We hire out deburring cells to foundries and machine shops, a few weeks at a time. We need a six-axis collaborative robot arm with an air deburring spindle, because customers' staff work beside it and handle it roughly.

1. Volume: 5,000 a year.
2. Reach: 1,300 mm from the shoulder axis to the last joint's axis, with the tool pointing down.
3. Payload: 12.5 kg including the tool, centred up to 100 mm beyond the tool face. Full load at full stretch is occasional and brief.
4. Every joint turns 360° each way, at 120°/s in base and shoulder and 180°/s in the others.
5. It returns to a point within 0.1 mm.
6. It presses the burr with up to 20 N and feels changes of 1 N.
7. Arm and spindle weigh under 40 kg, for two people to lift.
8. If power fails at rest, the tool sinks less than 50 mm.
9. Our tables have four M8 holes and two 8 mm dowels on a 170 mm circle.
10. The tool face follows ISO 9409-1-50-4-M6, with an eight-pole M8 socket beside it.
11. Our control box gives 48 V DC, 350 W typically and 615 W at peaks, and RS-485, through an M23 plug. Air is 6 bar in 8 mm hose.
12. Sealing is IP54, against metal dust and splashed water.
13. It must suit shared work under ISO 10218-1 and ISO/TS 15066.
14. Our depots exchange any joint with hand tools within two hours, and stock few kinds of joint.
15. Factory cost: about US$10,000.

The maker runs machining, sheet metal, welding and assembly shops. Its suppliers cover plastics and rubber moulding, extrusion, electronics, castings, forgings, stampings, coatings, gears and motors.

**Design reasoning**

**What full stretch asks of each joint**

The worst attitude isn't the tool pointing down. With the wrist tilted, the load's centre lies 1,432 mm from the shoulder axis, so 12.5 kg gives 176 Nm. I estimate 21.7 kg of arm beyond the shoulder, centred 0.58 m out, which adds 123 Nm. The shoulder must hold 299 Nm.

At the elbow the load's lever is 819 mm: 100 Nm, plus about 42 Nm of arm, makes 142 Nm. Wrist 1 sees about 32 Nm and wrist 2 about 27 Nm. Wrist 3 sees 12 Nm if the load sits 100 mm off its axis.

The base carries no weight about its vertical axis, only inertia. Stretched out, that is about 45 kg m² with its rotor, an estimate. At 330 Nm it reaches 120°/s in about 0.3 s.

**Two tubes side by side**

A fork at the elbow would be stiff, but the forearm would strike it when folding. I put the upper tube 176 mm beside the base axis and the forearm 39 mm beside it. That leaves 40 mm between the bare tubes. The wrist brings the tool back to 174 mm, so with the tool down the payload hardly twists the upper tube.

The links are 612.7 and 571.55 mm. With 119.85 mm of wrist they reach 1,304 mm.

Both tubes are 6061-T6, 3.5 mm thick and bored to 3 mm at their bonded ends. Strength isn't the limit: 266 Nm at the upper tube's root gives about 10 MPa, and 6061-T6 endures about 95. Sag is. The payload bends the 108 mm upper tube enough to drop the tool about 0.5 mm. The forearm's 85 mm size used there would double that.

**One joint in three sizes**

Six purpose-made joints would each be lighter, but cost and depot stock argue for a family. Base and shoulder share the large size, the elbow has the medium, and the wrists have the small. One wrist housing needs a longer branch, so the depot stocks four kinds.

Direct drive at 330 Nm would be far too heavy, and planetary gears bring backlash. I use strain wave gears of 101:1, with frameless motors round a hollow shaft. At 80% efficiency:

| Joint | Motor, rated/peak | After the gear | Set limits |
|---|---|---|---|
| Large | 3.5/5 Nm | 283/404 Nm | 280/330 Nm |
| Medium | 1.75/2.5 Nm | 141/202 Nm | 140/150 Nm |
| Small | 0.5/0.9 Nm | 40/73 Nm | 36/56 Nm |

The motors turn at 2,020 rpm in the large joints and 3,030 rpm in the others. One large joint at full torque and speed would give 690 W, more than the supply has, so the controller plans every move within 615 W.

A crossed roller bearing carries each output. In the base, about 300 Nm across its 114 mm roller circle is a couple of 2.6 kN.

**Holding on when the power goes**

A plain spring-applied brake needs a coil that beats its whole clamping spring. I split the work. A lugged steel ring is pinched between bronze washers on the motor shaft, and a small solenoid drops a 5 mm pin between its lugs. The coil works only against a 2.6 N pin spring and holds on 1 W.

In the large joint, 715 N on two faces at about 21 mm radius and a friction of 0.2 slips at 6 Nm, or 600 Nm at the output. Elbow and wrists slip at 280 and 80 Nm. That is about twice the static load or more. A shim picked for each stack sets the spring.

The pin may land on a lug, so a joint can turn 60°/101 = 0.6° before it catches. Added over the joints, the burr's tip sinks up to 32 mm before the pins catch. The falling arm then makes the rings slip, which at full load could add as much again.

**Connections that a depot can open**

Bonded joints would be cheaper but can't be exchanged. The six large and medium connections have toothed flanges, drawn together by a two-piece wedge clamp with two M5 screws. One wide tooth prevents wrong assembly.

Keeping the large faces closed under 300 Nm of bending takes 2 × 300/0.057 = 10.5 kN. When the base turns hard at full stretch, its 330 Nm pushes the 30° tooth flanks apart with up to 10 kN more, which makes 20.5 kN. Screws at 4 Nm would pull about 4 kN each, and the clamp's 30° flanks would turn that into roughly 12 to 16 kN, depending on friction. So all clamp screws are class 12.9 and tightened to 8 Nm, for 24 to 32 kN.

Such a clamp needs about 13 mm radially for its screws. In the wrist that would leave a neck of 30.5 mm radius, inside the flange's bore, which is 32.5 mm in radius. The four wrist connections therefore use a spigot and twelve radial M4 screws.

**Castings, forgings and mouldings**

Housings milled from solid would spend the cost target on chips. Pressure die casting can't draw steel cores from rooms wider than their openings. The housings and elbow bend are A356, gravity die cast round sand cores and treated to T6. Their bores, seats and teeth are machined afterwards.

Foot, output flanges, bearing plates and clamps are forged 6061 and then machined. Lids are moulded PC-ABS with 2.2 mm walls. Top plates and brake pieces are stamped. The foot has four open pockets, so a key reaches its M8 screws.

**Keeping dust out**

A lip seal runs on each output flange, and a foam gasket closes each lid. Rubber flat rings cover the connections. Beside the clamps, foam closes the side gaps. Where a clamp turns against a housing, the foam presses a 0.5 mm PTFE ring, which does the sliding.

**Wires inside, air outside**

Slip rings would give endless rotation, which nobody asked for, and would wear. Supply and bus wires run through the hollow shafts and twist. In the last joint, 360° over 113 mm is about 3,180° a metre, so they are fine-stranded and gripped by grommets at the joint's zero.

The wrists' cable tubes are 9 mm inside. An 8 mm hose and the wires don't fit together, so the air goes outside in a conduit. It slides through four strapped guides and is gripped only at the tool and at one clamp. A loop behind the upper arm stores the length that the joints draw.

**Feeling the burr**

Motor current shows a collision but is too coarse for 1 N at the burr. A three-spoke strain sensor sits behind the tool face. I expect 5 µV per newton of side force against 1.2 µV of noise, about 0.25 N.

A black adapter brings air to the spindle, and a holder draws the spindle against its seal. A set screw holds a slotted side bracket on the spindle, below the holder.

**Bought parts, building and service**

Gears, output bearings, motors, solenoids and lip seals are made to order. Ball bearings, screws, connectors, the spindle and the conduit fittings are bought.

Each joint is built aside: motor and gear from the output end, then solenoid, board, brake and encoders from the lid end. The arm grows upward from the foot, with wires fed through before each joint is mated. Lids go on after the plugs.

For service, the lid gives access to board and brake. To exchange a joint, unplug and free its wires, roll back the flat rings, take off the PTFE rings under them at the wrists, and open the clamps or radial screws.

**Check against the brief**

- Volume: the dies and moulds suit 5,000 a year.
- Reach: met, 1,304 mm against 1,300.
- Payload: not shown yet, even for brief holds. At full stretch, shoulder and elbow stand at 299 and 142 Nm, above their ratings of 280 and 140 and only 9% and 5% below their peaks. The arm's share is my estimate, and must be worked out piece by piece before release. The elbow has only 8 Nm left to accelerate, so moves there are slow.
- Travel: missed at the elbow, where the wrist meets the shoulder at about 160° each way. The controller stops it at 140° one way, where the wrist still has 2 × 572 × sin 10° = 198 mm to go and a hand fits between (ISO 13854 asks 100 mm), and at 120° the other way, as far as the hose reaches. With the conduit on, unrestricted work is narrower still: elbow 0 to 140°, and wrists within 50, 45 and 90° of the working pose. Other moves must first be tried slowly, and the controller holds them to 250 mm/s at the tool until then. Is that travel enough for the buyer?
- Speed: met by the unloaded arm, whose shoulder takes 123 x 2.094 / 0.8 = 322 W of the 615 at full stretch. What it can lift at full speed has to be worked out with the motors' losses. Missed when lifting full load at full stretch, where 120°/s would take 299 x 2.094 / 0.8 = 783 W through the gear, more than the supply gives. Would the buyer accept slower lifts there?
- Return within 0.1 mm: to be tested. One encoder step is 0.016 mm at full reach.
- Force: to be tested.
- Mass: met, 35 kg by estimate against 40.
- Sinking: missed at full load and full stretch. It is up to 32 mm before the pins catch, and slipping brakes could add as much, 64 mm in all. The drive boards must short the motor windings when power fails, so that the arm sinks slowly and the rings hardly slip; that drag has to be worked out and tested.
- Table, tool face, M8 socket and air: met, with four M8 bolts and two 8 mm dowel holes on 170 mm, four M6 on 50 mm within a 63 mm pilot, eight poles and an 8 mm hose.
- Supply: the M23 socket takes 48 V and RS-485, and peaks are planned within 615 W. The typical 350 W isn't shown; it needs a sum over a deburring cycle.
- IP54: to be tested.
- Rough handling: not shown. Knocks on the 2.2 mm lids and the force sensor's 1.2 mm blades have to be calculated and tried.
- Shared work: to be assessed. Each joint has two processors that can stop it, but a turning burr still needs guarding in the cell. The manual makes a scanner a condition of use: it cuts the spindle's air early enough for the burr to stop before a hand reaches it. How far out it must look depends on the burr's run-down, which has to be timed.
- Joint exchange: to be timed. Four kinds of joint.
- Cost: not costed yet, which must come before any tooling. Shared joints, castings, moulded lids and stampings serve it.

Two more weak spots need tests. The large toothed faces may part slightly, and load the clamp, when a brake slips at 600 Nm after a fault. That pushes the tooth flanks apart with up to 18.2 kN, which makes 28.7 kN with the bending, and the clamp may give only 24. So the tooth flanks must be steeper: at 45° the sum is 10.5 + 10.5 = 21 kN. The aluminium under and round the clamp screws must be tested at their 8 Nm. The twisting wires need a life test.

**Still open**

The model below doesn't have the shorted windings or the steeper tooth flanks yet.

- The arm's share of the load, shorted windings, tooth flanks, the clamp's test, the shared-work assessment and the burr's run-down hold up its release.
- The costing and the buyer's answer on travel must come before the dies are ordered; the one on speed can wait.

design.py (build123d, millimetres) builds the pieces and their assembly, and ends with product, the parts list, where each made piece names the folder of its shop programs. Its other words: bodies: what moves as one, the first standing still; joins: how the copies of a body hold; joints: a tree, each at 0 in the pose drawn; holds_by: the pair that keeps a setting, or hand, or load; couples: gears, screws, belts and cables; order: each copy with the way it comes from, and how far; show: about six seconds of the product at work; stands: false if it is held, hung or bolted down; mounted: what a wall, door or bench holds; part_of: the larger machine; yearly: how many are made in a year; spec: the ratings, loads, sizes and flows of such a product; drives: what moves each axis; tools: tool points with their payload; unit: two parts of one bought reducer or screw; harnesses: wires and cables with their ends, holds and runs, cut to length. Part 1 of 3:

FILE: design.py
"""Six-axis collaborative arm, 1300 mm reach and 12.5 kg payload, carrying an air deburring spindle."""

from functools import cache
from math import cos, radians, sin, sqrt, tan

from build123d import *


# ---------------------------------------------------------------- links and pose
SHOULDER_HEIGHT, UPPER_ARM, FOREARM = 180.7, 612.7, 571.55
UPPER_OFFSET, FORE_OFFSET, WRIST_OFFSET = 176, 39, 174.15  # beside axis 1
WRIST_LENGTH, TOOL_FACE = 119.85, 116.55
BASE_ANGLE, UPPER_ANGLE, FORE_ANGLE, WRIST_ANGLE, TOOL_LEAN, TOOL_TURN = 65, 125, 18, 14, 15, -25
FOOT_ANGLE = 110  # where the connector points
TRAVEL = 360
# The elbow's module and wires turn that far too, but in the built arm the wrist meets the shoulder at about 160 each way,
# and the controller stops the elbow at 140 and -120
POSE = (BASE_ANGLE + 180 - FOOT_ANGLE, -UPPER_ANGLE, UPPER_ANGLE - FORE_ANGLE, FORE_ANGLE - WRIST_ANGLE - 90, TOOL_LEAN - 90, TOOL_TURN - 90)

PITCH = {2: 0.4, 3: 0.5, 4: 0.7, 5: 0.8, 6: 1.0}  # ISO 261 coarse
CLEAR = {2: 2.2, 3: 3.4, 4: 4.5, 5: 5.5, 6: 6.6}  # ISO 273
NIP, SLIP, WIDE_SLIP, BOND = 0.005, 0.015, 0.04, 0.04  # on the radius: interference of a bearing ring, play of a close and of a wide pilot, bond line
LEAD = 0.4  # lead-in chamfer


class Sizes:
    def __init__(self, **sizes):
        vars(self).update(sizes)


# ---------------------------------------------------------------- motor shaft, brake and encoders; radii
LIGHT = Sizes(name="Light", bearing="6805", journal=12.5, race=18.5, collar=14, seat=12, bore=8.5, pilot_bearing="6801", tube=6, flat=11.5, groove=11.45, circlip=1.2,
              pilot_race=10.5, glue=0.02, hub=3, key=6, ring=20, retainer=17, star=20, lug=28.5, catch=27, grommet=5.5, slots=(10.5, 15.5))
HEAVY = Sizes(name="Heavy", bearing="6807", journal=17.5, race=23.5, collar=19, seat=16, bore=11, pilot_bearing="6803", tube=8.5, flat=15.2, groove=15.15, circlip=1.5,
              pilot_race=13, glue=0.025, hub=4.2, key=8, ring=25, retainer=25, star=27, lug=35, catch=33, grommet=8, slots=(12, 16.5))  # groove and circlip: DIN 471
BEARING_WIDTH, PILOT_WIDTH, TUBE_WALL = 7, 5, 1.5
RELIEF, END_PLAY, LEDGE = 0.05, 0.15, 0.8  # a journal is eased where its bearing only passes; a ledge stops the sprung front bearing
SPRING_FREE, BRAKE_FREE, SPRING_HEIGHT, SPRING_BITE, BEARING_STRIP = 2.1, 2.7, 1.5, 0.15, 0.5  # wave springs, free and as fitted
BEARING_WAVES, BRAKE_WAVES = 4, 3
FLEX_WALL, HAT_RELIEF = 0.6, 0.6  # the flexspline's diaphragm warps 0.13 each way, so the bearing plate clamps only its rim
CAM_PLAY, CAM_HUB, CAM_JACKS, GROOVE_PLAY = 0.01, 7, 5, 0.1  # the wave generator slides on, H7/g6; its hub and jacking threads beyond the seat
REGISTER = 2.5  # length of the pilots that centre the circular spline in the output bearing, and the flange on the spline
KEY, SHAFT_KEYWAY, HUB_KEYWAY = 3, 1.8, 1.4  # DIN 6885, for the wave generator and the tube ends
BOARD, POST, PLATE, POST_FLATS, POST_STUD = 1.6, 25, 1.5, 5.5, 8
CODE_RING, RETAINER, WASHER, STAR, LUGS, BRAKE_PLAY, FLAT_PLAY = 2.5, 1.2, 0.5, 2, 6, 0.15, 0.08
SHIM, SHIM_WIDTH = 0.8, 5  # the middle one of a set that runs from 0.1 to 1.6 in tenths
MOTOR_RING_AT, SHAFT_END, OUTPUT_RING_AT, OUTPUT_RING = 4.2, 19.7, 20.4, 17  # over the drive board's underside
BRAKE_STACK = (("motor encoder ring", CODE_RING), ("brake retainer", RETAINER), ("friction washer", WASHER), ("brake ring", STAR), ("friction washer", WASHER),
               ("brake retainer", RETAINER), ("brake wave spring", SPRING_HEIGHT), ("brake retainer", RETAINER), ("brake shim", SHIM))
FLATS_AT, CIRCLIP_AT = MOTOR_RING_AT + CODE_RING - 0.5, MOTOR_RING_AT + sum(height for _, height in BRAKE_STACK)
SOLENOID_RADIUS, SOLENOID_LENGTH, SOLENOID_AT, SOLENOID_PILOT, SOLENOID_BOSS = 6, 10.5, -3, 8, 9  # the body stands in a reamed hole
SOLENOID_FLANGE, SOLENOID_EAR, SOLENOID_SCREW, COIL_LEADS_AT = 2, 10, (3, 8), 6  # a screw through the ear holds it with its leads outward
COIL_NOTCH, COIL_NOTCH_WIDTH, COIL_OHMS = 4.5, 6, 48  # the drive board comes down past those leads
CATCH_RADIUS, CATCH_LENGTH, CATCH_STROKE = 2.5, 15, 3
POST_PAD, PAD_HEIGHT = 3.75, 1  # faced pads under the drive board
NOTCH, NOTCH_WIDTH, WIRE_LANE, BUS_PAIR, GROMMET_TURN = 8, 12, 2.3, 1.7, 200  # the wires' ways past the drive board and through the grommets
SOLENOID_ANGLE, LEAD_ANGLE = 225, 120
# Sockets of the drive board: 48 V and bus toward the branch, the same through the shaft, motor and brake; J7 lies by the output encoder
SOCKET_ANGLES = {"J1": -27, "J2": 19, "J3": 39, "J4": -84, "J5": 90, "J6": 252}
ENCODER_PINS = ["+5V", "GND", "SCK_OUT", "MISO_OUT", "MOSI_OUT", "CS_OUT"]
READER_SCREWS = ((19, -8), (19, 8))
READER_AT, READER_CHIP, READER_GAP = 13.5, 0.9, 0.4  # the chip lies over the middle between the output ring's two tracks
READER_WASHER = POST - OUTPUT_RING_AT - CODE_RING - READER_GAP - READER_CHIP  # picked from a set to give that gap
LID_WALL, LID_FLOOR, LID_BAND, LID_LIP, LID_PLAY = 2.2, 2, 5, 1.5, 0.6
LID_PANEL, LID_PANEL_AT, LID_PANEL_HEIGHT = 22, 19, 15  # raised field on the tall flank of a wrist lid
GASKET, GASKET_SQUEEZE, LID_WASHER = 3, 1, 0.5  # closed-cell foam, and a sealing washer under each screw


class Module(Sizes):
    """One size of joint. Its z runs from the output to the lid, x along the branch, from where the two axes cross."""

    def __init__(j, **sizes):
        super().__init__(**sizes)
        j.mid = -j.out - j.band / 2  # middle of the connection at the output
        j.spline_at = -j.out + j.flange
        j.rollers_at = j.spline_at + j.spline_width
        j.cam_at = j.spline_at + 1.5
        j.hub_at = j.cam_at + j.head.hub  # the wave generator's hub is set back behind its circlip
        j.hub_end = j.hub_at + j.spline_width
        j.seal_at = -j.out + j.seal_depth
        j.hat_at = j.rollers_at + j.rollers_width + 0.5
        j.shoulder = j.hat_at + j.hat + j.plate
        j.stack_at = j.shoulder + 1 + j.winding
        j.stack_end = j.stack_at + j.stack
        j.back = j.stack_end + j.winding + 2  # underside of the rear wall
        j.front_bearing_at = j.shoulder - 0.5 - BEARING_WIDTH
        j.plate_at = j.board_at + BOARD + POST
        j.socket_angles = {**SOCKET_ANGLES, "J7": j.reader_angle + 5}
        j.lid_seats = [Rot(0, 0, a) * Pos(j.posts, 0, j.plate_at + PLATE + length) for a, length in zip(j.post_angles, j.lid_posts)]
        j.gear_thread = j.gear_screw[1] - (j.rollers_width + j.hat + j.plate) + 1.5
        j.boss_top = j.shoulder + j.gear_thread + 1.6 * j.gear_screw[0]
        j.sockets = j.posts - 0.5  # circle of the drive board's sockets
        j.board = j.radius - j.wall - 1.5
        j.board_grommet = j.board - 0.75 * j.head.grommet
        j.lead_hole = max(j.head.race + 2.5 + j.lead_way, j.stator - 9)
        j.solenoid_at = j.board_at + SOLENOID_AT
        j.solenoid_hole = j.solenoid_at - j.back + 0.5  # reamed through the rear wall
        j.solenoid = Rot(0, 0, SOLENOID_ANGLE) * Pos(j.head.catch, 0, j.solenoid_at)


# The lid screws stand on the posts, which are shorter on a lid's low side. Two of a large lid's four mirror the other two, and the elbow's three follow the wrist's
LARGE = Module(name="Large", head=HEAVY, radius=75.5, out=81, side=81, band=14, rim=60, slant=18, top=93, top_slant=5, lid_taper=(2.4, 4.5), lid_edge=10,
               wall=4, flange=9, land=64, seal=7, seal_depth=1.5, spline=55, spline_width=14, flex=40.5, rollers=57, rollers_width=19, gear=71, hat=3.5, plate=5,
               gear_circle=66, gear_screw=(5, 35), output_circle=48, output_screw=(5, 30), floor=8, output_screws=16, register=53.5,
               stator=50, gap=30, stack=36, winding=6, board_at=36, brake_strip=0.9, lead_way=7, supply_bore=3.2, arch=16,
               posts=65, post_angles=(55, 150, 210, 305), lid_posts=(18, 10, 10, 18), reader_angle=175,
               bore=53, neck=58, lip=61, teeth=30, clamp=73.5, clamp_screw=66.5,
               gear_size=32, rated=280, peak=330, speed=120, motor=(3.5, 5), amps=14.5)
MEDIUM = Module(name="Medium", head=HEAVY, radius=57, out=65, side=62, band=14, rim=46, slant=18, top=72, top_slant=5, lid_taper=(2.2, 4), lid_edge=9,
                wall=3.5, flange=8, land=47, seal=6, seal_depth=1.5, spline=43, spline_width=11, flex=31.5, rollers=42, rollers_width=14, gear=53, hat=3, plate=4,
                gear_circle=48.5, gear_screw=(4, 30), output_circle=35.5, output_screw=(3, 25), floor=7, output_screws=24, register=39.5,
                stator=40, gap=25, stack=28, winding=5, board_at=29, brake_strip=0.7, lead_way=7, supply_bore=2.5, arch=10.5,
                posts=45, post_angles=(60, 180, 300), lid_posts=(10, 6, 10), reader_angle=150,
                bore=38.5, neck=42, lip=44.5, teeth=24, clamp=55.5, clamp_screw=49.5,
                gear_size=25, rated=140, peak=150, speed=180, motor=(1.75, 2.5), amps=11)
SMALL = Module(name="Small", head=LIGHT, radius=45, out=55, side=53.85, band=11, rim=32, slant=21, top=55, top_slant=6, lid_taper=(2, 3.5), lid_edge=8,
               wall=3, flange=6, land=39, seal=4, seal_depth=0.5, spline=34, spline_width=8, flex=25.5, rollers=33.5, rollers_width=10, gear=42, hat=2.5, plate=3,
               gear_circle=38, gear_screw=(3, 20), output_circle=29.5, output_screw=(3, 16), floor=4, output_screws=12, register=32,
               stator=30, gap=19, stack=14, winding=4, board_at=12, brake_strip=0.47, lead_way=5, supply_bore=1.8, arch=10.5,
               posts=34.5, post_angles=(60, 180, 300), lid_posts=(10, 6, 10), reader_angle=150,
               bore=32.5, teeth=0, clamp=43.5,
               gear_size=20, rated=36, peak=56, speed=180, motor=(0.5, 0.9), amps=3.3)
MODULES = (LARGE, MEDIUM, SMALL)
# motor: rated and peak Nm. The gear passes 80%, the controller limits the joint's peak, and at full speed a winding gives under 42 V back.
# The brake springs press with 715, 335 and 135 N, so the rings slip at 6, 2.8 and 0.8 Nm between their dry bronze washers: 600, 280 and 80 Nm at the joint.
#   That is twice what weight and payload ask or more, and within the gears' momentary peaks of 840, 370 and 190 Nm. The stack is washed and built dry.
#   A gauge presses it to that force, the shim is picked that fills the gap to the circlip, within 4% of the 1.2 of squeeze, and the slip torque is tried.
LONG_SIDE = WRIST_OFFSET - FORE_OFFSET - SMALL.out - SMALL.band  # branch of the second wrist housing
GEAR_SCREWS, GEAR_PLAY = 12, 0.045  # a mandrel centres plate, flexspline and output bearing while their screws are tightened
CAST_STOCK = 1.5  # the cored bore behind each connection is this much narrower
BRANCH_STEP = 0.5  # a branch is this much slimmer than its barrel
BARREL_EDGE = 0.5  # turned chamfer beside the flat ring at each output

# ---------------------------------------------------------------- connections
FLANK, TOOTH, KEY_RECESS, LIP_BACK, NECK_ROOT = 30, 1.2, 1.4, 2.7, 1  # toothed flanges
CLAMP_WIDTH, CLAMP_GAP, CLAMP_SEAT, CLAMP_SCREW = 12, 1.2, 8, (5, 20)
SPIGOT, COLLAR, COLLAR_END, BUTTON_AT, BUTTON_SEAT, SUNK_AT, SUNK_SEAT = 38, 42.7, 5, -0.25, 40.2, 0.4, 42.4
WEAR_RING, WEAR_PLAY = 0.5, 0.2  # where a clamp turns against a housing, the foam presses a PTFE ring into a recess of its face
RING_STRETCH = 0.5  # the rubber flat rings are this much tighter than their seats
RING_SLIT = 3  # lets the slide ring open over a housing
SEAT_WIDTH, SEAT_CORNER = 12, 2.2  # milled seats in place of round counterbores
BUTTON_ANGLES, SUNK_ANGLES = range(18, 360, 36), (0, 144)  # the two sunk screws fit one way only
COLLAR_SCREWS = [*((a, BUTTON_AT) for a in BUTTON_ANGLES), *((a, SUNK_AT) for a in SUNK_ANGLES)]

# ---------------------------------------------------------------- foot, tubes and bend
FOOT_RADIUS, FOOT_SKIRT, FOOT_BORE, FOOT_BOLTS, FOOT_PAD, FOOT_WASHER = 95, 14, 72, 85, 12, 1.6
FOOT_TOP = SHOULDER_HEIGHT + LARGE.mid
POCKET_AT, POCKET_RADIUS, POCKET_FLARE = 87.5, 10.5, 35
INLET_HEIGHT, INLET_FACE, INLET_SEAT, INLET_THREAD = 36, 84, 35, 20  # M20 x 1.5; the seat takes a 24 mm socket spanner
TIE_ANGLE, TIE_MOUNT, TIE_HEIGHT = 30, 12.5, 4  # strain relief inside the foot
UPPER_TUBE, FORE_TUBE, LINK_WALL, LAP = 54, 42.5, 3, 25
TUBE_KEY, TUBE_KEY_AT, TUBE_KEYWAY = LIGHT.key, 4, 8  # a key clocks each bonded end, which keeps axes 2, 3 and 4 parallel
SHOULDER_END = Sizes(module=LARGE, tube=UPPER_TUBE, rim=8, flare=19, length=40, key=0)
ELBOW_END = Sizes(module=MEDIUM, tube=UPPER_TUBE, rim=4, flare=5, length=20, key=0)
FOREARM_END = Sizes(module=MEDIUM, tube=FORE_TUBE, rim=5, flare=14, length=31, key=0)
WRIST_END = Sizes(module=SMALL, tube=FORE_TUBE, rim=3, flare=4, length=16, key=180)
UPPER_TUBE_LENGTH = UPPER_ARM - sum(e.module.side + e.module.band / 2 + e.length for e in (SHOULDER_END, ELBOW_END))
BEND = UPPER_OFFSET - FORE_OFFSET - MEDIUM.out - MEDIUM.band  # centre-line radius of the elbow bend
BEND_WALL, BEND_END, BEND_CONE = 4, 5, 12  # inside, a cone leads from each neck out to the wall
FORE_TUBE_LENGTH = FOREARM - BEND - SMALL.side - sum(e.module.band / 2 + e.length for e in (FOREARM_END, WRIST_END))

# ---------------------------------------------------------------- tool end; z from axis 5 toward the work
WEB_AT, WEB_END, SENSOR_AT, SENSOR_END, BRACKET_END = 67, 71, 90, 98, 102.5
SENSOR_RADIUS, SENSOR_RING, SENSOR_HUB, SPOKE, SENSOR_SCREWS, HUB_SCREWS = 42, 32, 17, 6, 37, 10.5
BLADE_AT, BLADE, BLADE_SLOT, BLADE_SLOT_LENGTH, SPOKE_ROOT = 29, 1.2, 3, 24, 2.2  # each spoke ends on a thin cross blade
GAUGES_AT, GAUGE_TAB, FOIL = 20.5, 3, 0.3  # next to the hub, where the spokes bend most
SENSOR_SEAT, SENSOR_GAP, HUB_DOWELS, HUB_DOWEL, HUB_DOWEL_ANGLES = 94, 0.7, 14, 4, (0, 120)  # the flange goes on one way only
FLANGE_SEAL, FLANGE_CORD, FLANGE_GLAND, FLANGE_GLAND_DEPTH, FLANGE_SEAL_AT = 81, 1.5, 2, 1.2, 100.7  # O-ring in the bracket's bore
TOOL_POSTS, TOOL_SPACER, SOCKET_AT, SOCKET_FACE = 25, 2, 80, 44
SOCKET_FLAT = 16  # length of the milled flat round the tool socket
TOOL_GROMMET_TURN = 80  # its bores lie on the far side from the supply plug
TOOL_SOCKETS = ((23, 240), (13, 20), (22.5, 125), (13, -24))  # on the tool board: supply and bus, tool inputs, strain gauges, tool outputs
TOOL_INPUTS, TOOL_OUTPUTS = ["AI0", "AI1", "DI0", "DI1", "+24V"], ["DO0", "DO1", "GND"]  # two plugs, which pass the socket's thread
GAUGE_PINS = ["+2V5", *(f"S{bridge}{side}" for bridge in range(1, 7) for side in "PN"), "GND"]
ISO_CIRCLE, ISO_PILOT, ISO_RECESS, ISO_DEPTH, ISO_THREAD = 25, 31.5, 15.75, 6.5, 10  # ISO 9409-1-50-4-M6
ADAPTER_RADIUS, ADAPTER_AT, HOLDER_AT, HOLDER_FLANGE, HOLDER_SCREWS = 43.5, 112, 142, 8, 36
HOLDER_RADIUS, HOLDER_END, SPINDLE_RADIUS, SPINDLE_END, NOSE_END, COLLET_END, TIP = 19, 250, 12.5, 300, 326, 390, 420
ARM_REACH, ARM_HEIGHT, ARM_WIDTH, SLOT_AT, SLOT_LENGTH, SLOT_WIDTH = 73, 27, 16, 48, 32, 11
ARM_BLEND, ARM_FLANK, ARM_NOSE, ARM_HEEL = 20, 30, 9, 5  # radii of the side arm: up into the collar, round into its flanks, and at the two corners of its tip
WINDOW_AT, WINDOW_LENGTH, WINDOW_WIDTH = 222, 46, 12
SET_SCREWS_AT, DOWEL_ANGLE = (200, 238), 270
SPINDLE_COLLAR, SPINDLE_COLLAR_LENGTH = 14, 5  # the holder draws it against the adapter, which squeezes the air seal
AIR_AT, AIR_FACE, AIR_BORE, AIR_ANGLE, ELBOW_REACH, ELBOW_RISE = 129, 42, 8, 90, 22, 30
AIR_OUTLET, AIR_SEAL, AIR_GLAND, AIR_GLAND_DEPTH, SPINDLE_AT = 8.2, 2, 13, 1.6, HOLDER_AT - 2.5
CONDUIT, CONDUIT_STAND, STRAP_WIDTH, STRAP = 14.25, 33, 18, 2.5
UPPER_STRAPS, FORE_STRAPS, UPPER_STRAP_TURN, SHOULDER_GUIDE_TURN = (184, 440), (202, 462), 20, -10
GUIDE_BORE, GUIDE_WALL, GUIDE_FLARE, GUIDE_LENGTH = 17, 3.5, 1.5, 34  # the conduit slides through an eye on each strap
SHOULDER_GUIDE_TILT, ELBOW_GUIDE_TILT, FORE_GUIDE_TILT = -5, 22, 12  # leaning eyes lead it clear of shoulder and elbow, and keep it from sagging onto the forearm
SADDLE_WIDTH, SADDLE_HEIGHT, SADDLE_WEB, SADDLE_ANGLE = 64, 7.5, 16, 20
ANCHOR_TURN, ANCHOR_SKEW = -95, 10  # behind the upper arm, the lowest strap also carries the one clamp that grips the conduit
ELBOW_SWING = -3  # of the hose elbow on its swivel


# ================================================================ sketches and features that pieces share
def polar(radius, angle, z=0):
    return Vector(radius * cos(radians(angle)), radius * sin(radians(angle)), z)


def outline(corners, plane=Plane.XZ):
    """A closed sketch, by default the half section of a round piece. A corner is (r, z), (r, z, chamfer) or (r, z, "R", radius)."""
    with BuildSketch(plane) as sketch:
        with BuildLine():
            Polyline([c[:2] for c in corners], close=True)
        make_face()
        for c in corners:
            corner = sketch.vertices().sort_by_distance(c[:2])[0]
            if len(c) == 3:
                chamfer(corner, c[2])
            elif len(c) == 4:
                fillet(corner, c[3])
    return sketch.sketch


def ring_section(inner, outer, height, edge=0):
    return outline([(r, z, edge) if edge else (r, z) for r, z in ((inner, 0), (outer, 0), (outer, height), (inner, height))])


def drilled(diameter, depth):
    Cylinder(diameter / 2, depth, align=(Align.CENTER, Align.CENTER, Align.MAX), mode=Mode.SUBTRACT)


def tapped(size, depth):
    """A blind thread, and the tap drill's hole three pitches deeper."""
    drilled(size, depth)
    drilled(size - PITCH[size], depth + 3 * PITCH[size])


def boss(radius, height, mode=Mode.ADD):
    Cylinder(radius, height, align=(Align.CENTER, Align.CENTER, Align.MIN), mode=mode)


def circle_of(radius, count, z, start=0, down=False):
    """Places on a bolt circle; their z points up, or down."""
    return [Pos(polar(radius, start + 360 * k / count, z)) * Rot(180 * down, 0, 0) for k in range(count)]


def radial(radius, angle, z):
    return Plane(polar(radius, angle, z), x_dir=(0, 0, 1), z_dir=polar(1, angle)).location


def slanted(z, angle, x=0):
    return Plane((x, 0, z), x_dir=(cos(radians(angle)), 0, sin(radians(angle))), z_dir=(-sin(radians(angle)), 0, cos(radians(angle))))


def oval(radius, z, angle, x=0):
    """Where a slanted plane cuts a cylinder."""
    with BuildSketch(slanted(z, angle, x)) as sketch:
        Ellipse(radius / cos(radians(angle)), radius)
    return sketch.sketch.face()


# ---------------------------------------------------------------- connections: z = 0 in the middle, the socket below, the plug above
def lip_back(j, radius):
    return LIP_BACK + (j.lip - radius) * tan(radians(FLANK))


def socket_corners(j):
    """A toothed flange or a collar, from the shoulder round to the bore."""
    if j.teeth:
        return [(j.neck, -j.band / 2, "R", NECK_ROOT), (j.neck, -lip_back(j, j.neck), "R", NECK_ROOT), (j.lip, -LIP_BACK), (j.lip, TOOTH), (j.bore, TOOTH)]
    return [(COLLAR, -j.band / 2), (COLLAR, COLLAR_END), (SPIGOT, COLLAR_END, LEAD)]


def plug_corners(j):
    """A toothed flange or a spigot, from the bore round to the neck."""
    if j.teeth:
        return [(j.bore, -TOOTH), (j.lip, -TOOTH), (j.lip, LIP_BACK), (j.neck, lip_back(j, j.neck), "R", NECK_ROOT), (j.neck, j.band / 2, "R", NECK_ROOT)]
    return [(j.bore, -COLLAR_END, LEAD), (SPIGOT - WIDE_SLIP, -COLLAR_END, LEAD), (SPIGOT - WIDE_SLIP, COLLAR_END)]


def socket_bore(j):
    return j.bore if j.teeth else SPIGOT


def groove_root(j, radius):
    """Depth of a tooth gap under the middle plane."""
    return radius * tan(radians(90 / j.teeth)) * tan(radians(FLANK))


def groove_angles(j, plug):
    return [360 * (k + (0 if plug else 0.5)) / j.teeth for k in range(plug, j.teeth)]


@cache
def connection_cuts(j, plug):
    """Tooth gaps (the plug has one wide tooth, the socket its recess), or the radial screw holes."""
    with BuildPart() as cuts:
        if j.teeth:
            near, far = j.bore - 1, j.lip + 1
            root, high = -groove_root(j, near), TOOTH + 1
            half = (high - root) / tan(radians(FLANK))
            vee = outline([(0, root), (half, high), (-half, high)], Plane.YZ.offset(near))
            gap = Solid.extrude(vee.face(), (far - near, 0, -groove_root(j, far) - root))
            with Locations([Rot(180 * plug, 0, a) for a in groove_angles(j, plug)]):
                add(gap)
            if not plug:
                edge = [tuple(polar(r, way * 180 / j.teeth))[:2] for r, way in ((near, -1), (far, -1), (far, 1), (near, 1))]
                extrude(outline(edge, Plane.XY.offset(-KEY_RECESS)), KEY_RECESS + high, dir=(0, 0, 1))
        elif plug:
            with Locations([radial(j.bore - 1, *screw) for screw in COLLAR_SCREWS]):
                boss(2, 8)
        else:
            with Locations([radial(SPIGOT - 1, *screw) for screw in COLLAR_SCREWS]):
                boss(CLEAR[4] / 2, 6)
            with BuildSketch(), PolarLocations(BUTTON_SEAT + 3, len(BUTTON_ANGLES), BUTTON_ANGLES[0]):
                RectangleRounded(6, SEAT_WIDTH, SEAT_CORNER)
            extrude(amount=j.band / 2, both=True)
            with Locations([radial(SUNK_SEAT - 2.5, a, SUNK_AT) for a in SUNK_ANGLES]):
                Cone(2, 5, 3, align=(Align.CENTER, Align.CENTER, Align.MIN))
    return cuts.part


def add_socket(j, port):
    corners, shoulder = socket_corners(j), -j.band / 2
    neck = corners[0][0]
    section = outline([(neck, shoulder - 1), (neck + NECK_ROOT + 0.2, shoulder), *corners, (socket_bore(j), shoulder - 1)])
    with Locations(port):
        add(Solid.revolve(section.face(), 360, Axis.Z))
        add(connection_cuts(j, False), mode=Mode.SUBTRACT)


def branch_port(j, side):
    return radial(side + j.band / 2, 0, 0)


# ================================================================ housings and lids
@cache
def branch(j, side):
    """The side branch, flowing into the barrel: tight in the crotch, broad on the flanks."""
    r, steps = j.radius - BRANCH_STEP, 48

    def ring(k):
        places = []
        for a in (radians(360 * n / steps) for n in range(steps)):
            x = sqrt((j.radius - 0.3) ** 2 - (r * sin(a)) ** 2)
            places.append(Vector(x + (side - x) * (1 - k) ** 2, r * sin(a), cos(a) * (r + k * k * (4.2 + 0.34 * r * sin(a) ** 2) * (1 - 0.3 * cos(a)))))
        return places

    def wire(places):
        return Wire([Edge.make_spline(places, periodic=True, parameters=list(range(steps + 1)))])

    rings = [wire(ring(k / 4)) for k in range(5)]
    root = wire([Vector(-5, 0.9 * p.Y, 0.9 * p.Z) for p in ring(1)])
    skin = [*Shell.make_loft(rings).faces(), *Shell.make_loft([rings[-1], root], True).faces()]
    return Solid(Shell([Face(rings[0]), *skin, Face(root)])).fix()


def post_places(j, radius):
    return [Rot(0, 0, a) * Pos(radius, 0) for a in j.post_angles]


def housing_bore(j):
    """Seats of the wear ring, the seal, the gear, the stator and the rear bearing, from the output face inward"""
    h, seal_end, face = j.head, j.seal_at + j.seal, WEAR_RING - j.out if j.teeth else -j.out
    recess = [(j.clamp + WEAR_PLAY, -j.out), (j.clamp + WEAR_PLAY, face)] if j.teeth else []
    return [*recess, (j.gear + 0.5, face, LEAD), (j.gear + 0.5, seal_end), (j.gear, seal_end), (j.gear, j.shoulder), (j.stator, j.shoulder, LEAD),
            (j.stator, j.stack_end), (j.stator - 1, j.stack_end), (j.stator - 1, j.back), (h.race - NIP, j.back, LEAD),
            (h.race - NIP, j.back + BEARING_WIDTH), (h.race - 2, j.back + BEARING_WIDTH), (h.race - 2, j.back + BEARING_WIDTH + 3)]


@cache
def housing_room(j, side, stock=0):
    """The cored room under the lid, round the motor sleeve and in the branch, with its ribs and bosses. stock: left on the bosses for facing."""
    h, inside, sleeve = j.head, j.radius - j.wall, j.stator + j.wall
    web, deck, hub = j.shoulder + j.wall, j.back + j.wall, j.back + BEARING_WIDTH + 2
    wide, bore = inside - BRANCH_STEP, socket_bore(j) - CAST_STOCK
    with BuildPart() as room:
        cone = j.radius - 4 - (wide - bore)
        revolve(outline([(0, 0), (0, wide), (cone, wide, "R", 5), (j.radius - 4, bore), (side + 1, bore), (side + 1, 0)]), Axis.X)
        with Locations((0, 0, j.boss_top)):
            drilled(2 * j.radius, 2 * j.out)
        Cylinder(inside - 2, 4 * j.out, mode=Mode.SUBTRACT)
        revolve(outline([(0, hub), (h.race + 3, hub, "R", 1), (h.race + 3, deck, "R", 2), (sleeve, deck, "R", 3), (sleeve, web, "R", 3),
                         (inside, web, "R", 3), (inside, j.top), (0, j.top)], Plane.YZ), Axis.Z)
        with Locations(circle_of(j.gear_circle + 0.5, GEAR_SCREWS, j.shoulder, 15)):
            boss(j.gear_screw[0] + 3, j.boss_top - j.shoulder - 0.5, Mode.SUBTRACT)
        with Locations([Rot(0, 0, a) * Pos((j.stator + j.radius) / 2, 0, j.shoulder) for a in range(105, 256, 30)]):
            Box(j.radius - j.stator, j.wall, j.back - 2 - j.shoulder, align=(Align.CENTER, Align.CENTER, Align.MIN), mode=Mode.SUBTRACT)
        with BuildSketch(Plane.XY.offset(j.shoulder)):
            with Locations(post_places(j, j.posts + 8)):
                SlotCenterToCenter(16, 2 * POST_PAD)
        extrude(amount=j.board_at - PAD_HEIGHT - j.shoulder, mode=Mode.SUBTRACT)
        with Locations([polar(j.posts, a, j.board_at - PAD_HEIGHT) for a in j.post_angles]):
            boss(POST_PAD - 0.25, PAD_HEIGHT + stock, Mode.SUBTRACT)
        with Locations(polar(h.catch, SOLENOID_ANGLE, j.shoulder)):
            boss(SOLENOID_BOSS, j.solenoid_at + stock - j.shoulder, Mode.SUBTRACT)
        with BuildSketch(Plane(j.solenoid).offset(-PAD_HEIGHT)), Locations((SOLENOID_EAR, 0)):
            SlotCenterToCenter(8 if j is LARGE else 2 * SOLENOID_EAR, 2 * POST_PAD)  # in the two smaller housings it runs on into the wall
        extrude(amount=j.shoulder + PAD_HEIGHT - j.solenoid_at, mode=Mode.SUBTRACT)
        with Locations(j.solenoid * Pos(SOLENOID_EAR, 0, -PAD_HEIGHT)):
            boss(POST_PAD - 0.25, PAD_HEIGHT + stock, Mode.SUBTRACT)
    return room.part


def make_housing(j, side):
    with BuildPart() as housing:
        with Locations(Pos(0, 0, -j.out) * Rot(0, 0, 180)):
            boss(j.radius, j.out + j.top)
        add(branch(j, side))
        split(bisect_by=slanted(j.rim, j.slant), keep=Keep.BOTTOM)
        add(housing_room(j, side), mode=Mode.SUBTRACT)
        bore, edge = housing_bore(j), [(j.radius + 0.2, -j.out - 1), (j.radius + 0.2, BARREL_EDGE + 0.2 - j.out), (j.radius - BARREL_EDGE, -j.out)]
        revolve(outline([(0, -j.out - 1), *edge, *bore, (0, bore[-1][1])]), Axis.Z, mode=Mode.SUBTRACT)
        add_socket(j, branch_port(j, side))
        with Locations(circle_of(j.gear_circle, GEAR_SCREWS, j.shoulder, 15, down=True)):
            tapped(j.gear_screw[0], j.gear_thread)
        with Locations([polar(j.posts, a, j.board_at) for a in j.post_angles]):
            tapped(3, POST_STUD)
        with Locations(j.solenoid):
            drilled(2 * SOLENOID_RADIUS, j.solenoid_hole)
            drilled(2 * SOLENOID_RADIUS - 0.2, j.solenoid_hole + 1)
        with Locations(j.solenoid * Pos(SOLENOID_EAR, 0)):
            tapped(SOLENOID_SCREW[0], SOLENOID_SCREW[1] - 1)
        with Locations(polar(j.lead_hole, LEAD_ANGLE, j.back - 0.5)):  # the motor's plug passes it
            boss(j.lead_way, j.board_at - j.back, Mode.SUBTRACT)
    return housing.part


def lid_dome(j, wall):
    """Sections of the lid's crown: radius, height on the axis, slant and shift toward the branch."""
    r, e, top, (waist, lean) = j.radius - wall, j.lid_edge - wall / 2, j.top - wall, j.lid_taper
    rows = [(r - 0.6, j.rim + (0 if wall else 3), j.slant, 0), (r - waist, (j.rim + top) / 2, (j.slant + j.top_slant) / 2 + 1, 0.3),
            (r - lean, top - 0.7 * e, j.top_slant + 3, 0.6), (r - lean - 0.3 * e, top - 0.22 * e, j.top_slant + 0.8, 0.9), (r - lean - e, top, j.top_slant, 1.2)]
    return [oval(*row) for row in rows]


def screw_recess(width):
    """Open toward the edge of the lid."""
    with BuildPart() as recess:
        with BuildSketch(), Locations((8, 0)):
            SlotCenterToCenter(16, width)
        extrude(amount=20, taper=-2)
    return recess.part


def lid_panel(j):
    with BuildPart() as panel:
        with Locations((0, 0, LID_PANEL_AT)):
            Cone(j.radius - 0.6, j.radius - 1.9, LID_PANEL_HEIGHT, align=(Align.CENTER, Align.CENTER, Align.MIN))
        with Locations((-j.radius, 0)):
            Box(9, LID_PANEL, 2 * j.top, mode=Mode.INTERSECT)
    return panel.part


@cache
def lid_outside(j):
    recess = screw_recess(6.8)
    with BuildPart() as lid:
        loft([oval(j.radius + LID_PLAY + 1.4, j.rim - LID_LIP, j.slant), oval(j.radius + LID_PLAY + 1.1, j.rim + LID_BAND - 1.2, j.slant),
              oval(j.radius - 0.1, j.rim + LID_BAND, j.slant)], ruled=True)
        loft(lid_dome(j, 0))
        if j is SMALL:
            add(lid_panel(j))
        with Locations([seat * Pos(0, 0, LID_FLOOR) for seat in j.lid_seats]):
            add(recess, mode=Mode.SUBTRACT)
            drilled(CLEAR[3], LID_FLOOR)
    return lid.part


@cache
def lid_inside(j):
    seat, recess = j.rim + (GASKET - GASKET_SQUEEZE) / cos(radians(j.slant)), screw_recess(10.4)
    with BuildPart() as room:
        loft([oval(j.radius + LID_PLAY + 0.25, j.rim - LID_LIP - 1, j.slant), oval(j.radius + LID_PLAY, seat, j.slant)])
        loft(lid_dome(j, LID_WALL))
        with Locations(j.lid_seats):
            add(recess, mode=Mode.SUBTRACT)
            Cone(3.9, 3.6, 6, align=(Align.CENTER, Align.CENTER, Align.MAX))  # room for the post
    return room.part


def make_lid(j):
    with BuildPart() as lid:
        add(lid_outside(j))
        add(lid_inside(j), mode=Mode.SUBTRACT)
    return lid.part


def make_lid_gasket(j):
    with BuildPart() as gasket:
        with BuildSketch():
            for radius, mode in ((j.radius - 0.1, Mode.ADD), (j.radius - 3.3, Mode.SUBTRACT)):
                Ellipse(radius / cos(radians(j.slant)), radius, mode=mode)
        extrude(amount=GASKET)
    return gasket.part


# ================================================================ inside a joint
def output_flange_section(j):
    face, hole = j.spline_at - j.mid, j.head.tube
    plug, rim, pilot, seat = plug_corners(j), face + REGISTER, j.spline + SLIP, j.band / 2 + WEAR_RING
    plug = [*plug[:-1], (j.neck, seat, "R", NECK_ROOT), (j.land, seat, LEAD)] if j.teeth else [*plug, (j.land, COLLAR_END)]
    return outline([*plug, (j.land, rim, 0.8), (pilot, rim, LEAD), (pilot, face), (hole, face, LEAD), (hole, face - j.floor), (j.bore, face - j.floor)])


def make_output_flange(j):
    with BuildPart() as flange:
        revolve(output_flange_section(j), Axis.Z)
        add(connection_cuts(j, True), mode=Mode.SUBTRACT)
        with Locations(circle_of(j.output_circle, j.output_screws, j.spline_at - j.mid)):
            drilled(CLEAR[j.output_screw[0]], j.floor)
    return flange.part


def cable_tube_section(j):
    r, start, end = j.head.tube, j.spline_at - j.floor, j.board_at + OUTPUT_RING_AT + CODE_RING
    bearing = j.board_at + SHAFT_END - PILOT_WIDTH
    return outline([(r - TUBE_WALL, start, 0.5), (r - BOND, start, LEAD), (r - BOND, j.spline_at), (r + 1, j.spline_at),
                    (r + 1, bearing), (r + NIP, bearing), (r + NIP, end, LEAD), (r - TUBE_WALL, end, 0.5)])


def make_cable_tube(j):
    with BuildPart() as tube:
        revolve(cable_tube_section(j), Axis.Z)
    return tube.part


def motor_shaft_section(j, stock=0):
    """stock: left on the seats for grinding."""
    h, end, lock = j.head, j.board_at + SHAFT_END, j.hub_at - j.head.circlip
    seat, journal, tail = h.seat - CAM_PLAY + stock, h.journal + NIP + stock, h.seat + NIP + stock
    front, rear, eased = j.front_bearing_at + BEARING_WIDTH, j.back + BEARING_WIDTH, h.journal - RELIEF + stock
    ring, groove, clip = (j.board_at + z for z in (MOTOR_RING_AT, CIRCLIP_AT - GROOVE_PLAY, CIRCLIP_AT + h.circlip))
    return outline([(h.bore, j.cam_at, LEAD), (seat, j.cam_at, LEAD), (seat, lock), (h.groove, lock), (h.groove, j.hub_at + GROOVE_PLAY),
                    (seat, j.hub_at + GROOVE_PLAY), (seat, j.hub_end), (eased, j.hub_end), (eased, j.front_bearing_at - 1),
                    (journal, j.front_bearing_at), (journal, front), (h.collar, front, LEAD),
                    (h.collar, j.stack_end), (h.collar + 2, j.stack_end), (h.collar + 2, j.stack_end + 2), (h.collar, j.stack_end + 2),
                    (h.collar, j.back), (journal, j.back), (journal, rear), (eased, rear + 1), (eased, ring), (tail, ring),
                    (tail, groove), (h.groove, groove), (h.groove, clip), (tail, clip), (tail, end, LEAD),
                    (h.pilot_race + h.glue, end, 0.3), (h.pilot_race + h.glue, end - PILOT_WIDTH), (h.bore, end - PILOT_WIDTH)])


def key_place(j):
    return radial(j.head.seat - SHAFT_KEYWAY, 0, (j.hub_at + j.hub_end) / 2)


def cut_key_seat(place, length):
    with BuildSketch(Plane(place)) as seat:
        SlotOverall(length, KEY)
    extrude(seat.sketch, KEY, mode=Mode.SUBTRACT)


def make_motor_shaft(j):
    with BuildPart() as shaft:
        revolve(motor_shaft_section(j), Axis.Z)
        cut_key_seat(key_place(j), j.head.key)
        with Locations((0, 0, j.board_at + FLATS_AT)), PolarLocations(j.head.flat, 2, 90):  # two flats drive the brake's retainers
            Box(2, j.head.seat, SHAFT_END, align=(Align.MIN, Align.CENTER, Align.MIN), mode=Mode.SUBTRACT)
    return shaft.part


def make_key(length):
    with BuildPart() as key:
        with BuildSketch():
            SlotOverall(length - 0.1, KEY - 0.01)
        extrude(amount=KEY)
    return key.part


def bearing_plate_section(j):
    race, floor, stop, under = j.head.race, j.front_bearing_at - SPRING_HEIGHT, j.front_bearing_at - END_PLAY, j.shoulder - j.plate
    return outline([(race - 3.5, floor - 1.5), (race + 3, floor - 1.5, 0.8), (race + 3, under), (j.gear - GEAR_PLAY, under, LEAD), (j.gear - GEAR_PLAY, j.shoulder, 0.6),
                    (race, j.shoulder, LEAD), (race, stop), (race - LEDGE, stop), (race - LEDGE, floor), (race - 3.5, floor)])


def hat_relief(j):
    """From inside the flexspline's tube out to its rim."""
    return j.flex - 1.5, j.rollers + 0.5


def make_bearing_plate(j):
    with BuildPart() as plate:
        revolve(bearing_plate_section(j), Axis.Z)
        revolve(Pos(0, 0, j.shoulder - j.plate) * ring_section(*hat_relief(j), HAT_RELIEF), Axis.Z, mode=Mode.SUBTRACT)
        with Locations(circle_of(j.gear_circle, GEAR_SCREWS, j.shoulder, 15)):
            drilled(CLEAR[j.gear_screw[0]], j.plate)
    return plate.part


def make_brake_ring(h):
    with BuildPart() as ring:
        with BuildSketch() as star:
            Circle(h.star)
            with PolarLocations(h.lug - 6, LUGS):
                Rectangle(12, 6)
            fillet(star.vertices(), 1.2)
            Circle(h.seat + BRAKE_PLAY, mode=Mode.SUBTRACT)
        extrude(amount=STAR)
    return ring.part


def make_brake_retainer(h):
    """Slides on the shaft's two flats"""
    with BuildSketch() as hole:
        Circle(h.seat + FLAT_PLAY)
        Rectangle(2 * h.retainer, 2 * (h.flat + FLAT_PLAY), mode=Mode.INTERSECT)
    with BuildPart() as retainer:
        boss(h.retainer, RETAINER)
        extrude(hole.sketch, RETAINER, mode=Mode.SUBTRACT)
    return retainer.part


def make_ring(inner, outer, height):
    with BuildPart() as ring:
        with BuildSketch():
            Circle(outer)
            Circle(inner, mode=Mode.SUBTRACT)
        extrude(amount=height)
    return ring.part


def make_friction_washer(h):
    return make_ring(h.seat + BRAKE_PLAY, h.retainer, WASHER)


def make_brake_shim(h):
    return make_ring(h.seat + FLAT_PLAY, h.seat + SHIM_WIDTH, SHIM)


def make_top_plate(j):
    """Carries the output encoder's reader and the grommet; the curved slots let the middle give."""
    disc = round(0.75 * j.posts)
    with BuildPart() as plate:
        with BuildSketch() as blank:
            Circle(disc)
            with Locations(post_places(j, j.posts / 2)):
                SlotCenterToCenter(j.posts, 7.8)
            fillet([v for v in blank.vertices() if abs(Vector(v).length - disc) < 0.01 and abs(v.Y) > 0.01], 4)
            Circle(j.head.grommet, mode=Mode.SUBTRACT)
            with Locations(post_places(j, j.posts)):
                Circle(1.6, mode=Mode.SUBTRACT)
            for radius, start in zip(j.head.slots, (15, 75)):
                for k in range(3):
                    SlotArc(Edge.make_circle(radius, start_angle=start + 120 * k, end_angle=start + 120 * k + 90), 2, mode=Mode.SUBTRACT)
        extrude(amount=PLATE)
        with Locations([Rot(0, 0, j.reader_angle) * Pos(x, y, PLATE) for x, y in READER_SCREWS]):
            drilled(2, PLATE)
    return plate.part


def make_drive_board(j):
    with BuildPart() as board:
        with BuildSketch() as blank:
            Circle(j.board)
            with Locations((j.board_grommet, 0)):
                Circle(j.head.grommet, mode=Mode.SUBTRACT)
            fillet(blank.vertices(), 0.8)
            with Locations(Rot(0, 0, LEAD_ANGLE) * Pos(j.board, 0)):  # for the motor leads
                RectangleRounded(2 * NOTCH, NOTCH_WIDTH, 3, mode=Mode.SUBTRACT)
            Circle(j.head.journal + 1, mode=Mode.SUBTRACT)
            with PolarLocations(j.head.catch, 1, SOLENOID_ANGLE):
                Circle(SOLENOID_RADIUS + 0.5, mode=Mode.SUBTRACT)
                RectangleRounded(SOLENOID_RADIUS + COIL_NOTCH, COIL_NOTCH_WIDTH, 2, align=(Align.MIN, Align.CENTER), mode=Mode.SUBTRACT)
            with Locations(post_places(j, j.posts)):
                Circle(1.6, mode=Mode.SUBTRACT)
        extrude(blank.sketch, BOARD)
    return board.part


def make_encoder_board():
    with BuildPart() as board:
        with BuildSketch():
            with Locations((19.25, 0)):
                RectangleRounded(18.5, 24, 2)
            with Locations(*READER_SCREWS):
                Circle(CLEAR[2] / 2, mode=Mode.SUBTRACT)
        extrude(amount=BOARD)
    return board.part


# ---------------------------------------------------------------- bought for a joint
def make_stator(j):
    inner, outer, w = j.gap + 1, j.stator - 2, j.winding
    with BuildPart() as stator:
        revolve(outline([(j.gap, 0), (inner, 0), (inner, -w, "R", 2), (outer, -w, "R", 2), (outer, 0), (j.stator - BOND, 0, 0.5), (j.stator - BOND, j.stack, 0.5),
                         (outer, j.stack), (outer, j.stack + w, "R", 2), (inner, j.stack + w, "R", 2), (inner, j.stack), (j.gap, j.stack)]), Axis.Z)
        with Locations((0, 0, j.stack / 2)), PolarLocations(j.gap, 18):
            Box(1.6, 1.5, j.stack, mode=Mode.SUBTRACT)
    return stator.part


def make_rotor(j):
    with BuildPart() as rotor:
        with BuildSketch():
            Circle(j.gap - 0.5)
            Circle(j.head.collar + BOND, mode=Mode.SUBTRACT)
            with PolarLocations(j.gap - 0.5, 16):  # between the magnets
                Rectangle(3, 1, mode=Mode.SUBTRACT)
        extrude(amount=j.stack)
    return rotor.part


def make_flexspline(j):
    """A thin tube, a thin diaphragm and a thick rim."""
    back, inside = j.hat_at + j.hat, j.flex - FLEX_WALL
    with BuildPart() as hat:
        revolve(outline([(inside, j.cam_at), (j.flex, j.cam_at), (j.flex, back - FLEX_WALL, "R", 1), (j.rollers + 0.5, back - FLEX_WALL, "R", 1), (j.rollers + 0.5, j.hat_at),
                         (j.gear - GEAR_PLAY, j.hat_at), (j.gear - GEAR_PLAY, back), (inside, back, "R", 1 + FLEX_WALL)]), Axis.Z)
        with Locations(circle_of(j.gear_circle, GEAR_SCREWS, back, 15)):
            drilled(CLEAR[j.gear_screw[0]], j.hat)
    return hat.part


def make_circular_spline(j):
    with BuildPart() as ring:
        teeth, pilot, top = j.flex + 0.1, j.register - 0.01, j.spline_width
        revolve(outline([(teeth, 0, 0.3), (j.spline, 0, LEAD), (j.spline, top - REGISTER - 0.3), (pilot, top - REGISTER - 0.3), (pilot, top, 0.3), (teeth, top, 0.3)]), Axis.Z)
        with Locations(circle_of(j.output_circle, j.output_screws, j.spline_width)):
            drilled(CLEAR[j.output_screw[0]], j.spline_width)
    return ring.part


def jacking_threads(j):
    return circle_of(j.head.seat + CAM_JACKS, 2, j.hub_end - j.cam_at, 90)


def make_wave_generator(j):
    """The oval cam, and round it the thin bearing. The keyed hub has two threads to draw it off by."""
    h, width, race = j.head, j.rollers_at - j.cam_at, j.flex - FLEX_WALL - 0.1
    hub, top = h.seat + CAM_HUB, j.hub_end - j.cam_at
    with BuildPart() as cam:
        revolve(outline([(h.seat, h.hub), (hub, h.hub), (hub, 0), (race, 0, 0.3), (race, width, 0.3), (hub, width), (hub, top, 0.3), (h.seat, top, 0.2)]), Axis.Z)
        with BuildSketch(Plane.XY, Plane.XY.offset(width - 1.5)):
            Circle(race - 1.2)
            Ellipse(0.84 * race, 0.8 * race, mode=Mode.SUBTRACT)
        extrude(amount=1.5, mode=Mode.SUBTRACT)
        Box(h.seat + HUB_KEYWAY, KEY, top, align=(Align.MIN, Align.CENTER, Align.MIN), mode=Mode.SUBTRACT)
        with Locations(jacking_threads(j)):
            drilled(3, top)
    return cam.part


def roller_track(j, radius):
    middle, roller = j.rollers_width / 2 + 0.25, j.gear_circle - j.rollers - j.gear_screw[0]
    return [(radius, middle - roller), (radius + roller, middle), (radius, middle + roller)]


def make_roller_inner_ring(j):
    """Inner ring of the crossed roller bearing, with the row of rollers and the rim that centres the circular spline."""
    with BuildPart() as ring:
        revolve(outline([(j.flex + 0.8, 0), (j.register, 0), (j.register, -REGISTER, 0.3), (j.rollers, -REGISTER), *roller_track(j, j.rollers),
                         (j.rollers, j.rollers_width), (j.flex + 0.8, j.rollers_width)]), Axis.Z)
        with Locations(circle_of(j.output_circle, j.output_screws, 0, down=True)):
            drilled(j.output_screw[0], j.rollers_width - 3)
    return ring.part


def make_roller_outer_ring(j):
    r, top = j.rollers + 0.05, j.rollers_width + 0.5
    with BuildPart() as ring:
        revolve(outline([(j.gear - GEAR_PLAY, 0.5, LEAD), (r, 0.5), *roller_track(j, r), (r, top), (j.gear - GEAR_PLAY, top, LEAD)]), Axis.Z)
        with Locations(circle_of(j.gear_circle, GEAR_SCREWS, top, 15)):
            drilled(CLEAR[j.gear_screw[0]], j.rollers_width)
    return ring.part

def make_inner_ring(bore, outside, width, balls=False):
    with BuildPart() as ring:
        revolve(ring_section(bore, bore + 0.32 * (outside - bore), width, 0.3), Axis.Z)
        if balls:
            with Locations((0, 0, width / 2)):
                Torus((bore + outside) / 2, 0.3 * (outside - bore))
    return ring.part


def make_outer_ring(bore, outside, width, balls=False):
    """With its seals."""
    with BuildPart() as ring:
        revolve(ring_section(bore + 0.32 * (outside - bore) + 0.2, outside, width, 0.3), Axis.Z)
        if balls:
            with Locations((0, 0, width / 2)):
                Torus((bore + outside) / 2, 0.3 * (outside - bore) + 0.02, mode=Mode.SUBTRACT)
    return ring.part


def make_wave_spring(inner, outer, strip, waves):
    """Drawn a little into the two faces that it presses apart."""
    rise = SPRING_HEIGHT + 2 * SPRING_BITE - strip
    rims = [Edge.make_spline([polar(r, a, rise * sin(radians(waves * a / 2)) ** 2 - SPRING_BITE) for a in range(0, 360, 15)], periodic=True) for r in (inner, outer)]
    with BuildPart() as spring:
        add(Solid.extrude(Face.make_surface_from_curves(*rims), (0, 0, strip)))
    return spring.part


def make_lip_seal(j):
    outer = j.gear + 0.6
    with BuildPart() as seal:
        revolve(outline([(j.land + 0.6, 0), (outer, 0), (outer, j.seal), (outer - 1, j.seal), (outer - 1, 1.2), (j.land + 1.5, 1.2),
                         (j.land + 1.2, j.seal - 0.5), (j.land + 0.4, j.seal - 0.5), (j.land - 0.15, j.seal - 1.3)]), Axis.Z)
    return seal.part


def make_solenoid():
    """Its steel body guides the pin right up to the brake ring."""
    with BuildPart() as solenoid:
        floor, guide, body = SOLENOID_LENGTH - CATCH_LENGTH, CATCH_RADIUS + 0.03, SOLENOID_RADIUS - SLIP
        with BuildSketch():
            Circle(SOLENOID_RADIUS + 1.5)
            with Locations((SOLENOID_EAR / 2, 0)):
                SlotCenterToCenter(SOLENOID_EAR, 8.5)
            Circle(guide, mode=Mode.SUBTRACT)
        extrude(amount=SOLENOID_FLANGE)
        with Locations((SOLENOID_EAR, 0, SOLENOID_FLANGE)):
            CounterSinkHole(CLEAR[SOLENOID_SCREW[0]] / 2, 1.12 * SOLENOID_SCREW[0], SOLENOID_FLANGE, 90)
        revolve(outline([(0, -SOLENOID_PILOT), (body, -SOLENOID_PILOT, 0.5), (body, SOLENOID_LENGTH, 0.5), (guide, SOLENOID_LENGTH), (guide, floor), (0, floor)]), Axis.Z)
    return solenoid.part


def make_circlip(h):
    with BuildPart() as circlip:
        with BuildSketch():
            with Locations((-0.7, 0)):
                Circle(h.groove + 2.7)
            with PolarLocations(h.groove + 2.4, 2, -11, 44):
                Circle(2.5)
                Circle(1, mode=Mode.SUBTRACT)
            Circle(h.groove, mode=Mode.SUBTRACT)
            Rectangle(2 * h.seat, 1.6, align=(Align.MIN, Align.CENTER), mode=Mode.SUBTRACT)
        extrude(amount=h.circlip)
    return circlip.part


def make_output_ring(h):
    """The absolute code ring; its hub stops on the inner ring of the tube's bearing."""
    with BuildPart() as ring:
        hub, top = OUTPUT_RING_AT - SHAFT_END, OUTPUT_RING_AT - SHAFT_END + CODE_RING
        revolve(outline([(h.tube + BOND, 0, 0.3), (h.tube + 1.2, 0), (h.tube + 1.2, hub), (OUTPUT_RING, hub), (OUTPUT_RING, top), (h.tube + BOND, top)]), Axis.Z)
    return ring.part


def make_pin(radius, length):
    with BuildPart() as pin:
        boss(radius, length)
        chamfer(pin.edges().filter_by(GeomType.CIRCLE), 0.2 * radius)
    return pin.part


def make_post(length):
    """Hexagon post, M3 inside and outside."""
    with BuildPart() as post:
        with BuildSketch():
            RegularPolygon(POST_FLATS / 2, 6, major_radius=False, rotation=30)
        extrude(amount=length)
        with Locations((0, 0, -POST_STUD)):
            boss(1.5, POST_STUD)
        with Locations((0, 0, length)):
            drilled(3, min(length - 1, POST_STUD))
    return post.part


def wire_lane(bus, z=0):
    return polar(WIRE_LANE, SOCKET_ANGLES[("J3", "J4")[bus]], z)


def make_grommet(r, supply_bore):
    """Slit; it closes round the supply wires and the twisted pair, and takes their twist off the plugs."""
    with BuildPart() as grommet:
        revolve(outline([(0, -1.5), (r + 1.5, -1.5, "R", 1), (r + 1.5, 0), (r, 0), (r, PLATE), (r + 1.5, PLATE), (r + 1.5, PLATE + 1.5, "R", 1), (0, PLATE + 1.5)]), Axis.Z)
        for bus, pair in enumerate((supply_bore, BUS_PAIR)):
            with Locations(wire_lane(bus, PLATE + 1.5)):
                drilled(pair, PLATE + 3)
    return grommet.part


def make_screw(standard, size, length):
    """ISO 4762 cap, ISO 7380 button, ISO 10642 countersunk or ISO 4026 set screw."""
    r, tip = size / 2, [(0, -length), (size / 2, -length, 0.12 * size)]
    if standard == 4762:
        head, top, key = {2: 3.8, 3: 5.5, 4: 7, 5: 8.5, 6: 10, 8: 13}[size] / 2, size, {2: 1.5, 3: 2.5, 4: 3, 5: 4, 6: 5, 8: 6}[size]
        corners = [(r, 0), (head, 0), (head, top, 0.1 * size)]
    elif standard == 7380:
        top, key = 0.55 * size, r + 0.5
        corners = [(r, 0), (1.9 * r, 0), (1.9 * r, 0.15 * top), (1.45 * r, 0.7 * top, "R", r), (0.8 * r, top)]
    elif standard == 10642:
        top, key, corners = 0, r + 0.5, [(r, -1.24 * r), (2.24 * r, 0)]
    else:
        top, key, corners = 0, r, [(r, 0)]
    with BuildPart() as screw:
        revolve(outline([*tip, *corners, (0, top)]), Axis.Z)
        with BuildSketch(Plane.XY.offset(top)):
            RegularPolygon(key / 2, 6, major_radius=False)
        extrude(amount=-0.45 * size, mode=Mode.SUBTRACT)
    return screw.part


# ================================================================ connections
def clamp_section(j):
    inner, root, half = j.neck + 0.5, j.lip + 0.5, CLAMP_WIDTH / 2
    return outline([(inner, -half), (j.clamp, -half, LEAD), (j.clamp, half, LEAD), (inner, half), (inner, lip_back(j, inner)),
                    (root, lip_back(j, root)), (root, -lip_back(j, root)), (inner, -lip_back(j, inner))])


def clamp_screw_place(j):
    return Pos(j.clamp_screw, CLAMP_SEAT, 0) * Rot(-90, 0, 0)


def make_clamp_half(j):
    with BuildPart() as half:
        revolve(clamp_section(j), Axis.Z)
        split(bisect_by=Plane.ZX.offset(CLAMP_GAP / 2))
        with Locations(clamp_screw_place(j)):
            drilled(CLEAR[CLAMP_SCREW[0]], CLAMP_SEAT)
            boss(4.5, j.clamp, Mode.SUBTRACT)
            Box(j.clamp, 8, j.clamp, align=(Align.MIN, Align.CENTER, Align.MIN), mode=Mode.SUBTRACT)
        with Locations(Pos(-j.clamp_screw, CLAMP_GAP / 2, 0) * Rot(90, 0, 0)):
            tapped(CLAMP_SCREW[0], CLAMP_SCREW[1] - CLAMP_SEAT + 1)
    return half.part


def make_flat_ring(j):
    with BuildPart() as ring:
        half, bore = j.band / 2 - 0.2, j.clamp - RING_STRETCH
        revolve(outline([(bore, -half), (j.radius + 0.2, -half, "R", 0.6), (j.radius + 0.2, half, "R", 0.6), (bore, half)]), Axis.Z)
    return ring.part


def make_slide_ring():
    with BuildPart() as ring:
        with BuildSketch():
            Circle(SMALL.clamp)
            Circle(COLLAR, mode=Mode.SUBTRACT)
            with Locations((0, COLLAR)):
                Rectangle(RING_SLIT, 4, mode=Mode.SUBTRACT)
        extrude(amount=SMALL.band - 0.6)
    return ring.part


def make_foam_seal(j):
    return make_ring(j.lip + 0.5, j.clamp, (j.band - CLAMP_WIDTH) / 2 + 0.5)


def make_wear_ring(j):
    """Pinched between the foam and the output flange, it turns with them, and only its rim slides on the housing"""
    return make_ring(j.lip + 0.5, j.clamp, WEAR_RING)


# ================================================================ foot, tubes and elbow bend
def foot_section():
    socket = [(r, FOOT_TOP + z, *edge) for r, z, *edge in socket_corners(LARGE)]
    top = socket[0][1]
    return outline([(FOOT_BORE, 0, 1), (FOOT_RADIUS, 0, 0.5), (FOOT_RADIUS, FOOT_SKIRT), (LARGE.radius, top), *socket,
                    (LARGE.bore, top - 7), (FOOT_BORE - 3, top - 12, "R", 4), (FOOT_BORE, top - 30)])


def foot_pocket():
    """The room for a bolt and its key; it opens along +x."""
    apex, far = POCKET_AT - POCKET_RADIUS / sin(radians(POCKET_FLARE)), FOOT_RADIUS + 5
    wide = (far - apex) * tan(radians(POCKET_FLARE))
    return outline([(apex, 0, "R", POCKET_RADIUS), (far, -wide), (far, wide)], Plane.XY)


def make_foot():
    with BuildPart() as foot:
        revolve(foot_section(), Axis.Z)
        with Locations((0, 0, FOOT_TOP)):
            add(connection_cuts(LARGE, False), mode=Mode.SUBTRACT)
        pocket = foot_pocket()
        with BuildSketch(Plane.XY.offset(FOOT_PAD)), PolarLocations(0, 4, 45):
            add(pocket)
        extrude(amount=FOOT_TOP, mode=Mode.SUBTRACT)
        with Locations(circle_of(FOOT_BOLTS, 4, FOOT_PAD, 45)):
            drilled(8.5, FOOT_PAD)
        with Locations(circle_of(FOOT_BOLTS, 2, 0, 90, down=True)):  # dowels
            drilled(8, 8.5)
            drilled(7.8, 10)
        with Locations(radial(INLET_FACE, 0, INLET_HEIGHT)):
            boss(INLET_SEAT / 2, 15, Mode.SUBTRACT)
            drilled(INLET_THREAD, 20)
    return foot.part


def make_tie_mount():
    """Its adhesive pad follows the bore of the foot"""
    with BuildPart() as mount:
        Box(TIE_MOUNT, TIE_MOUNT, 1.2, align=(Align.CENTER, Align.CENTER, Align.MAX))
        Box(4, 7, TIE_HEIGHT, align=(Align.CENTER, Align.CENTER, Align.MAX))
        with Locations((0, 0, -2)):
            Box(TIE_MOUNT, 3.5, 1.6, mode=Mode.SUBTRACT)
        with Locations(Pos(0, 0, -FOOT_BORE) * Rot(0, 90, 90)):
            Cylinder(FOOT_BORE, 2 * TIE_MOUNT, mode=Mode.INTERSECT)
    return mount.part


def tube_end_section(end):
    j, spigot = end.module, end.tube - LINK_WALL - BOND
    shoulder, rim, inner = j.band / 2, j.radius - BRANCH_STEP, end.tube - LINK_WALL - 3
    neck = [] if j.teeth else [(COLLAR, COLLAR_END), (COLLAR, shoulder)]
    turn = shoulder + end.rim + (end.flare / 3 if inner < j.bore else 0)
    return outline([*plug_corners(j), *neck, (rim, shoulder, LEAD), (rim, shoulder + end.rim, "R", 2),
                    (end.tube, shoulder + end.rim + end.flare, "R", 8), (end.tube, end.length), (spigot, end.length),
                    (spigot, end.length + LAP, 1), (inner, end.length + LAP, 0.5), (inner, turn + abs(inner - j.bore)), (j.bore, turn)])


def tube_key_place(end):
    return radial(end.tube - LINK_WALL - SHAFT_KEYWAY, end.key, end.length + TUBE_KEY_AT)


def make_tube_end(end):
    with BuildPart() as flange:
        revolve(tube_end_section(end), Axis.Z)
        add(connection_cuts(end.module, True), mode=Mode.SUBTRACT)
        cut_key_seat(tube_key_place(end), TUBE_KEY)
    return flange.part
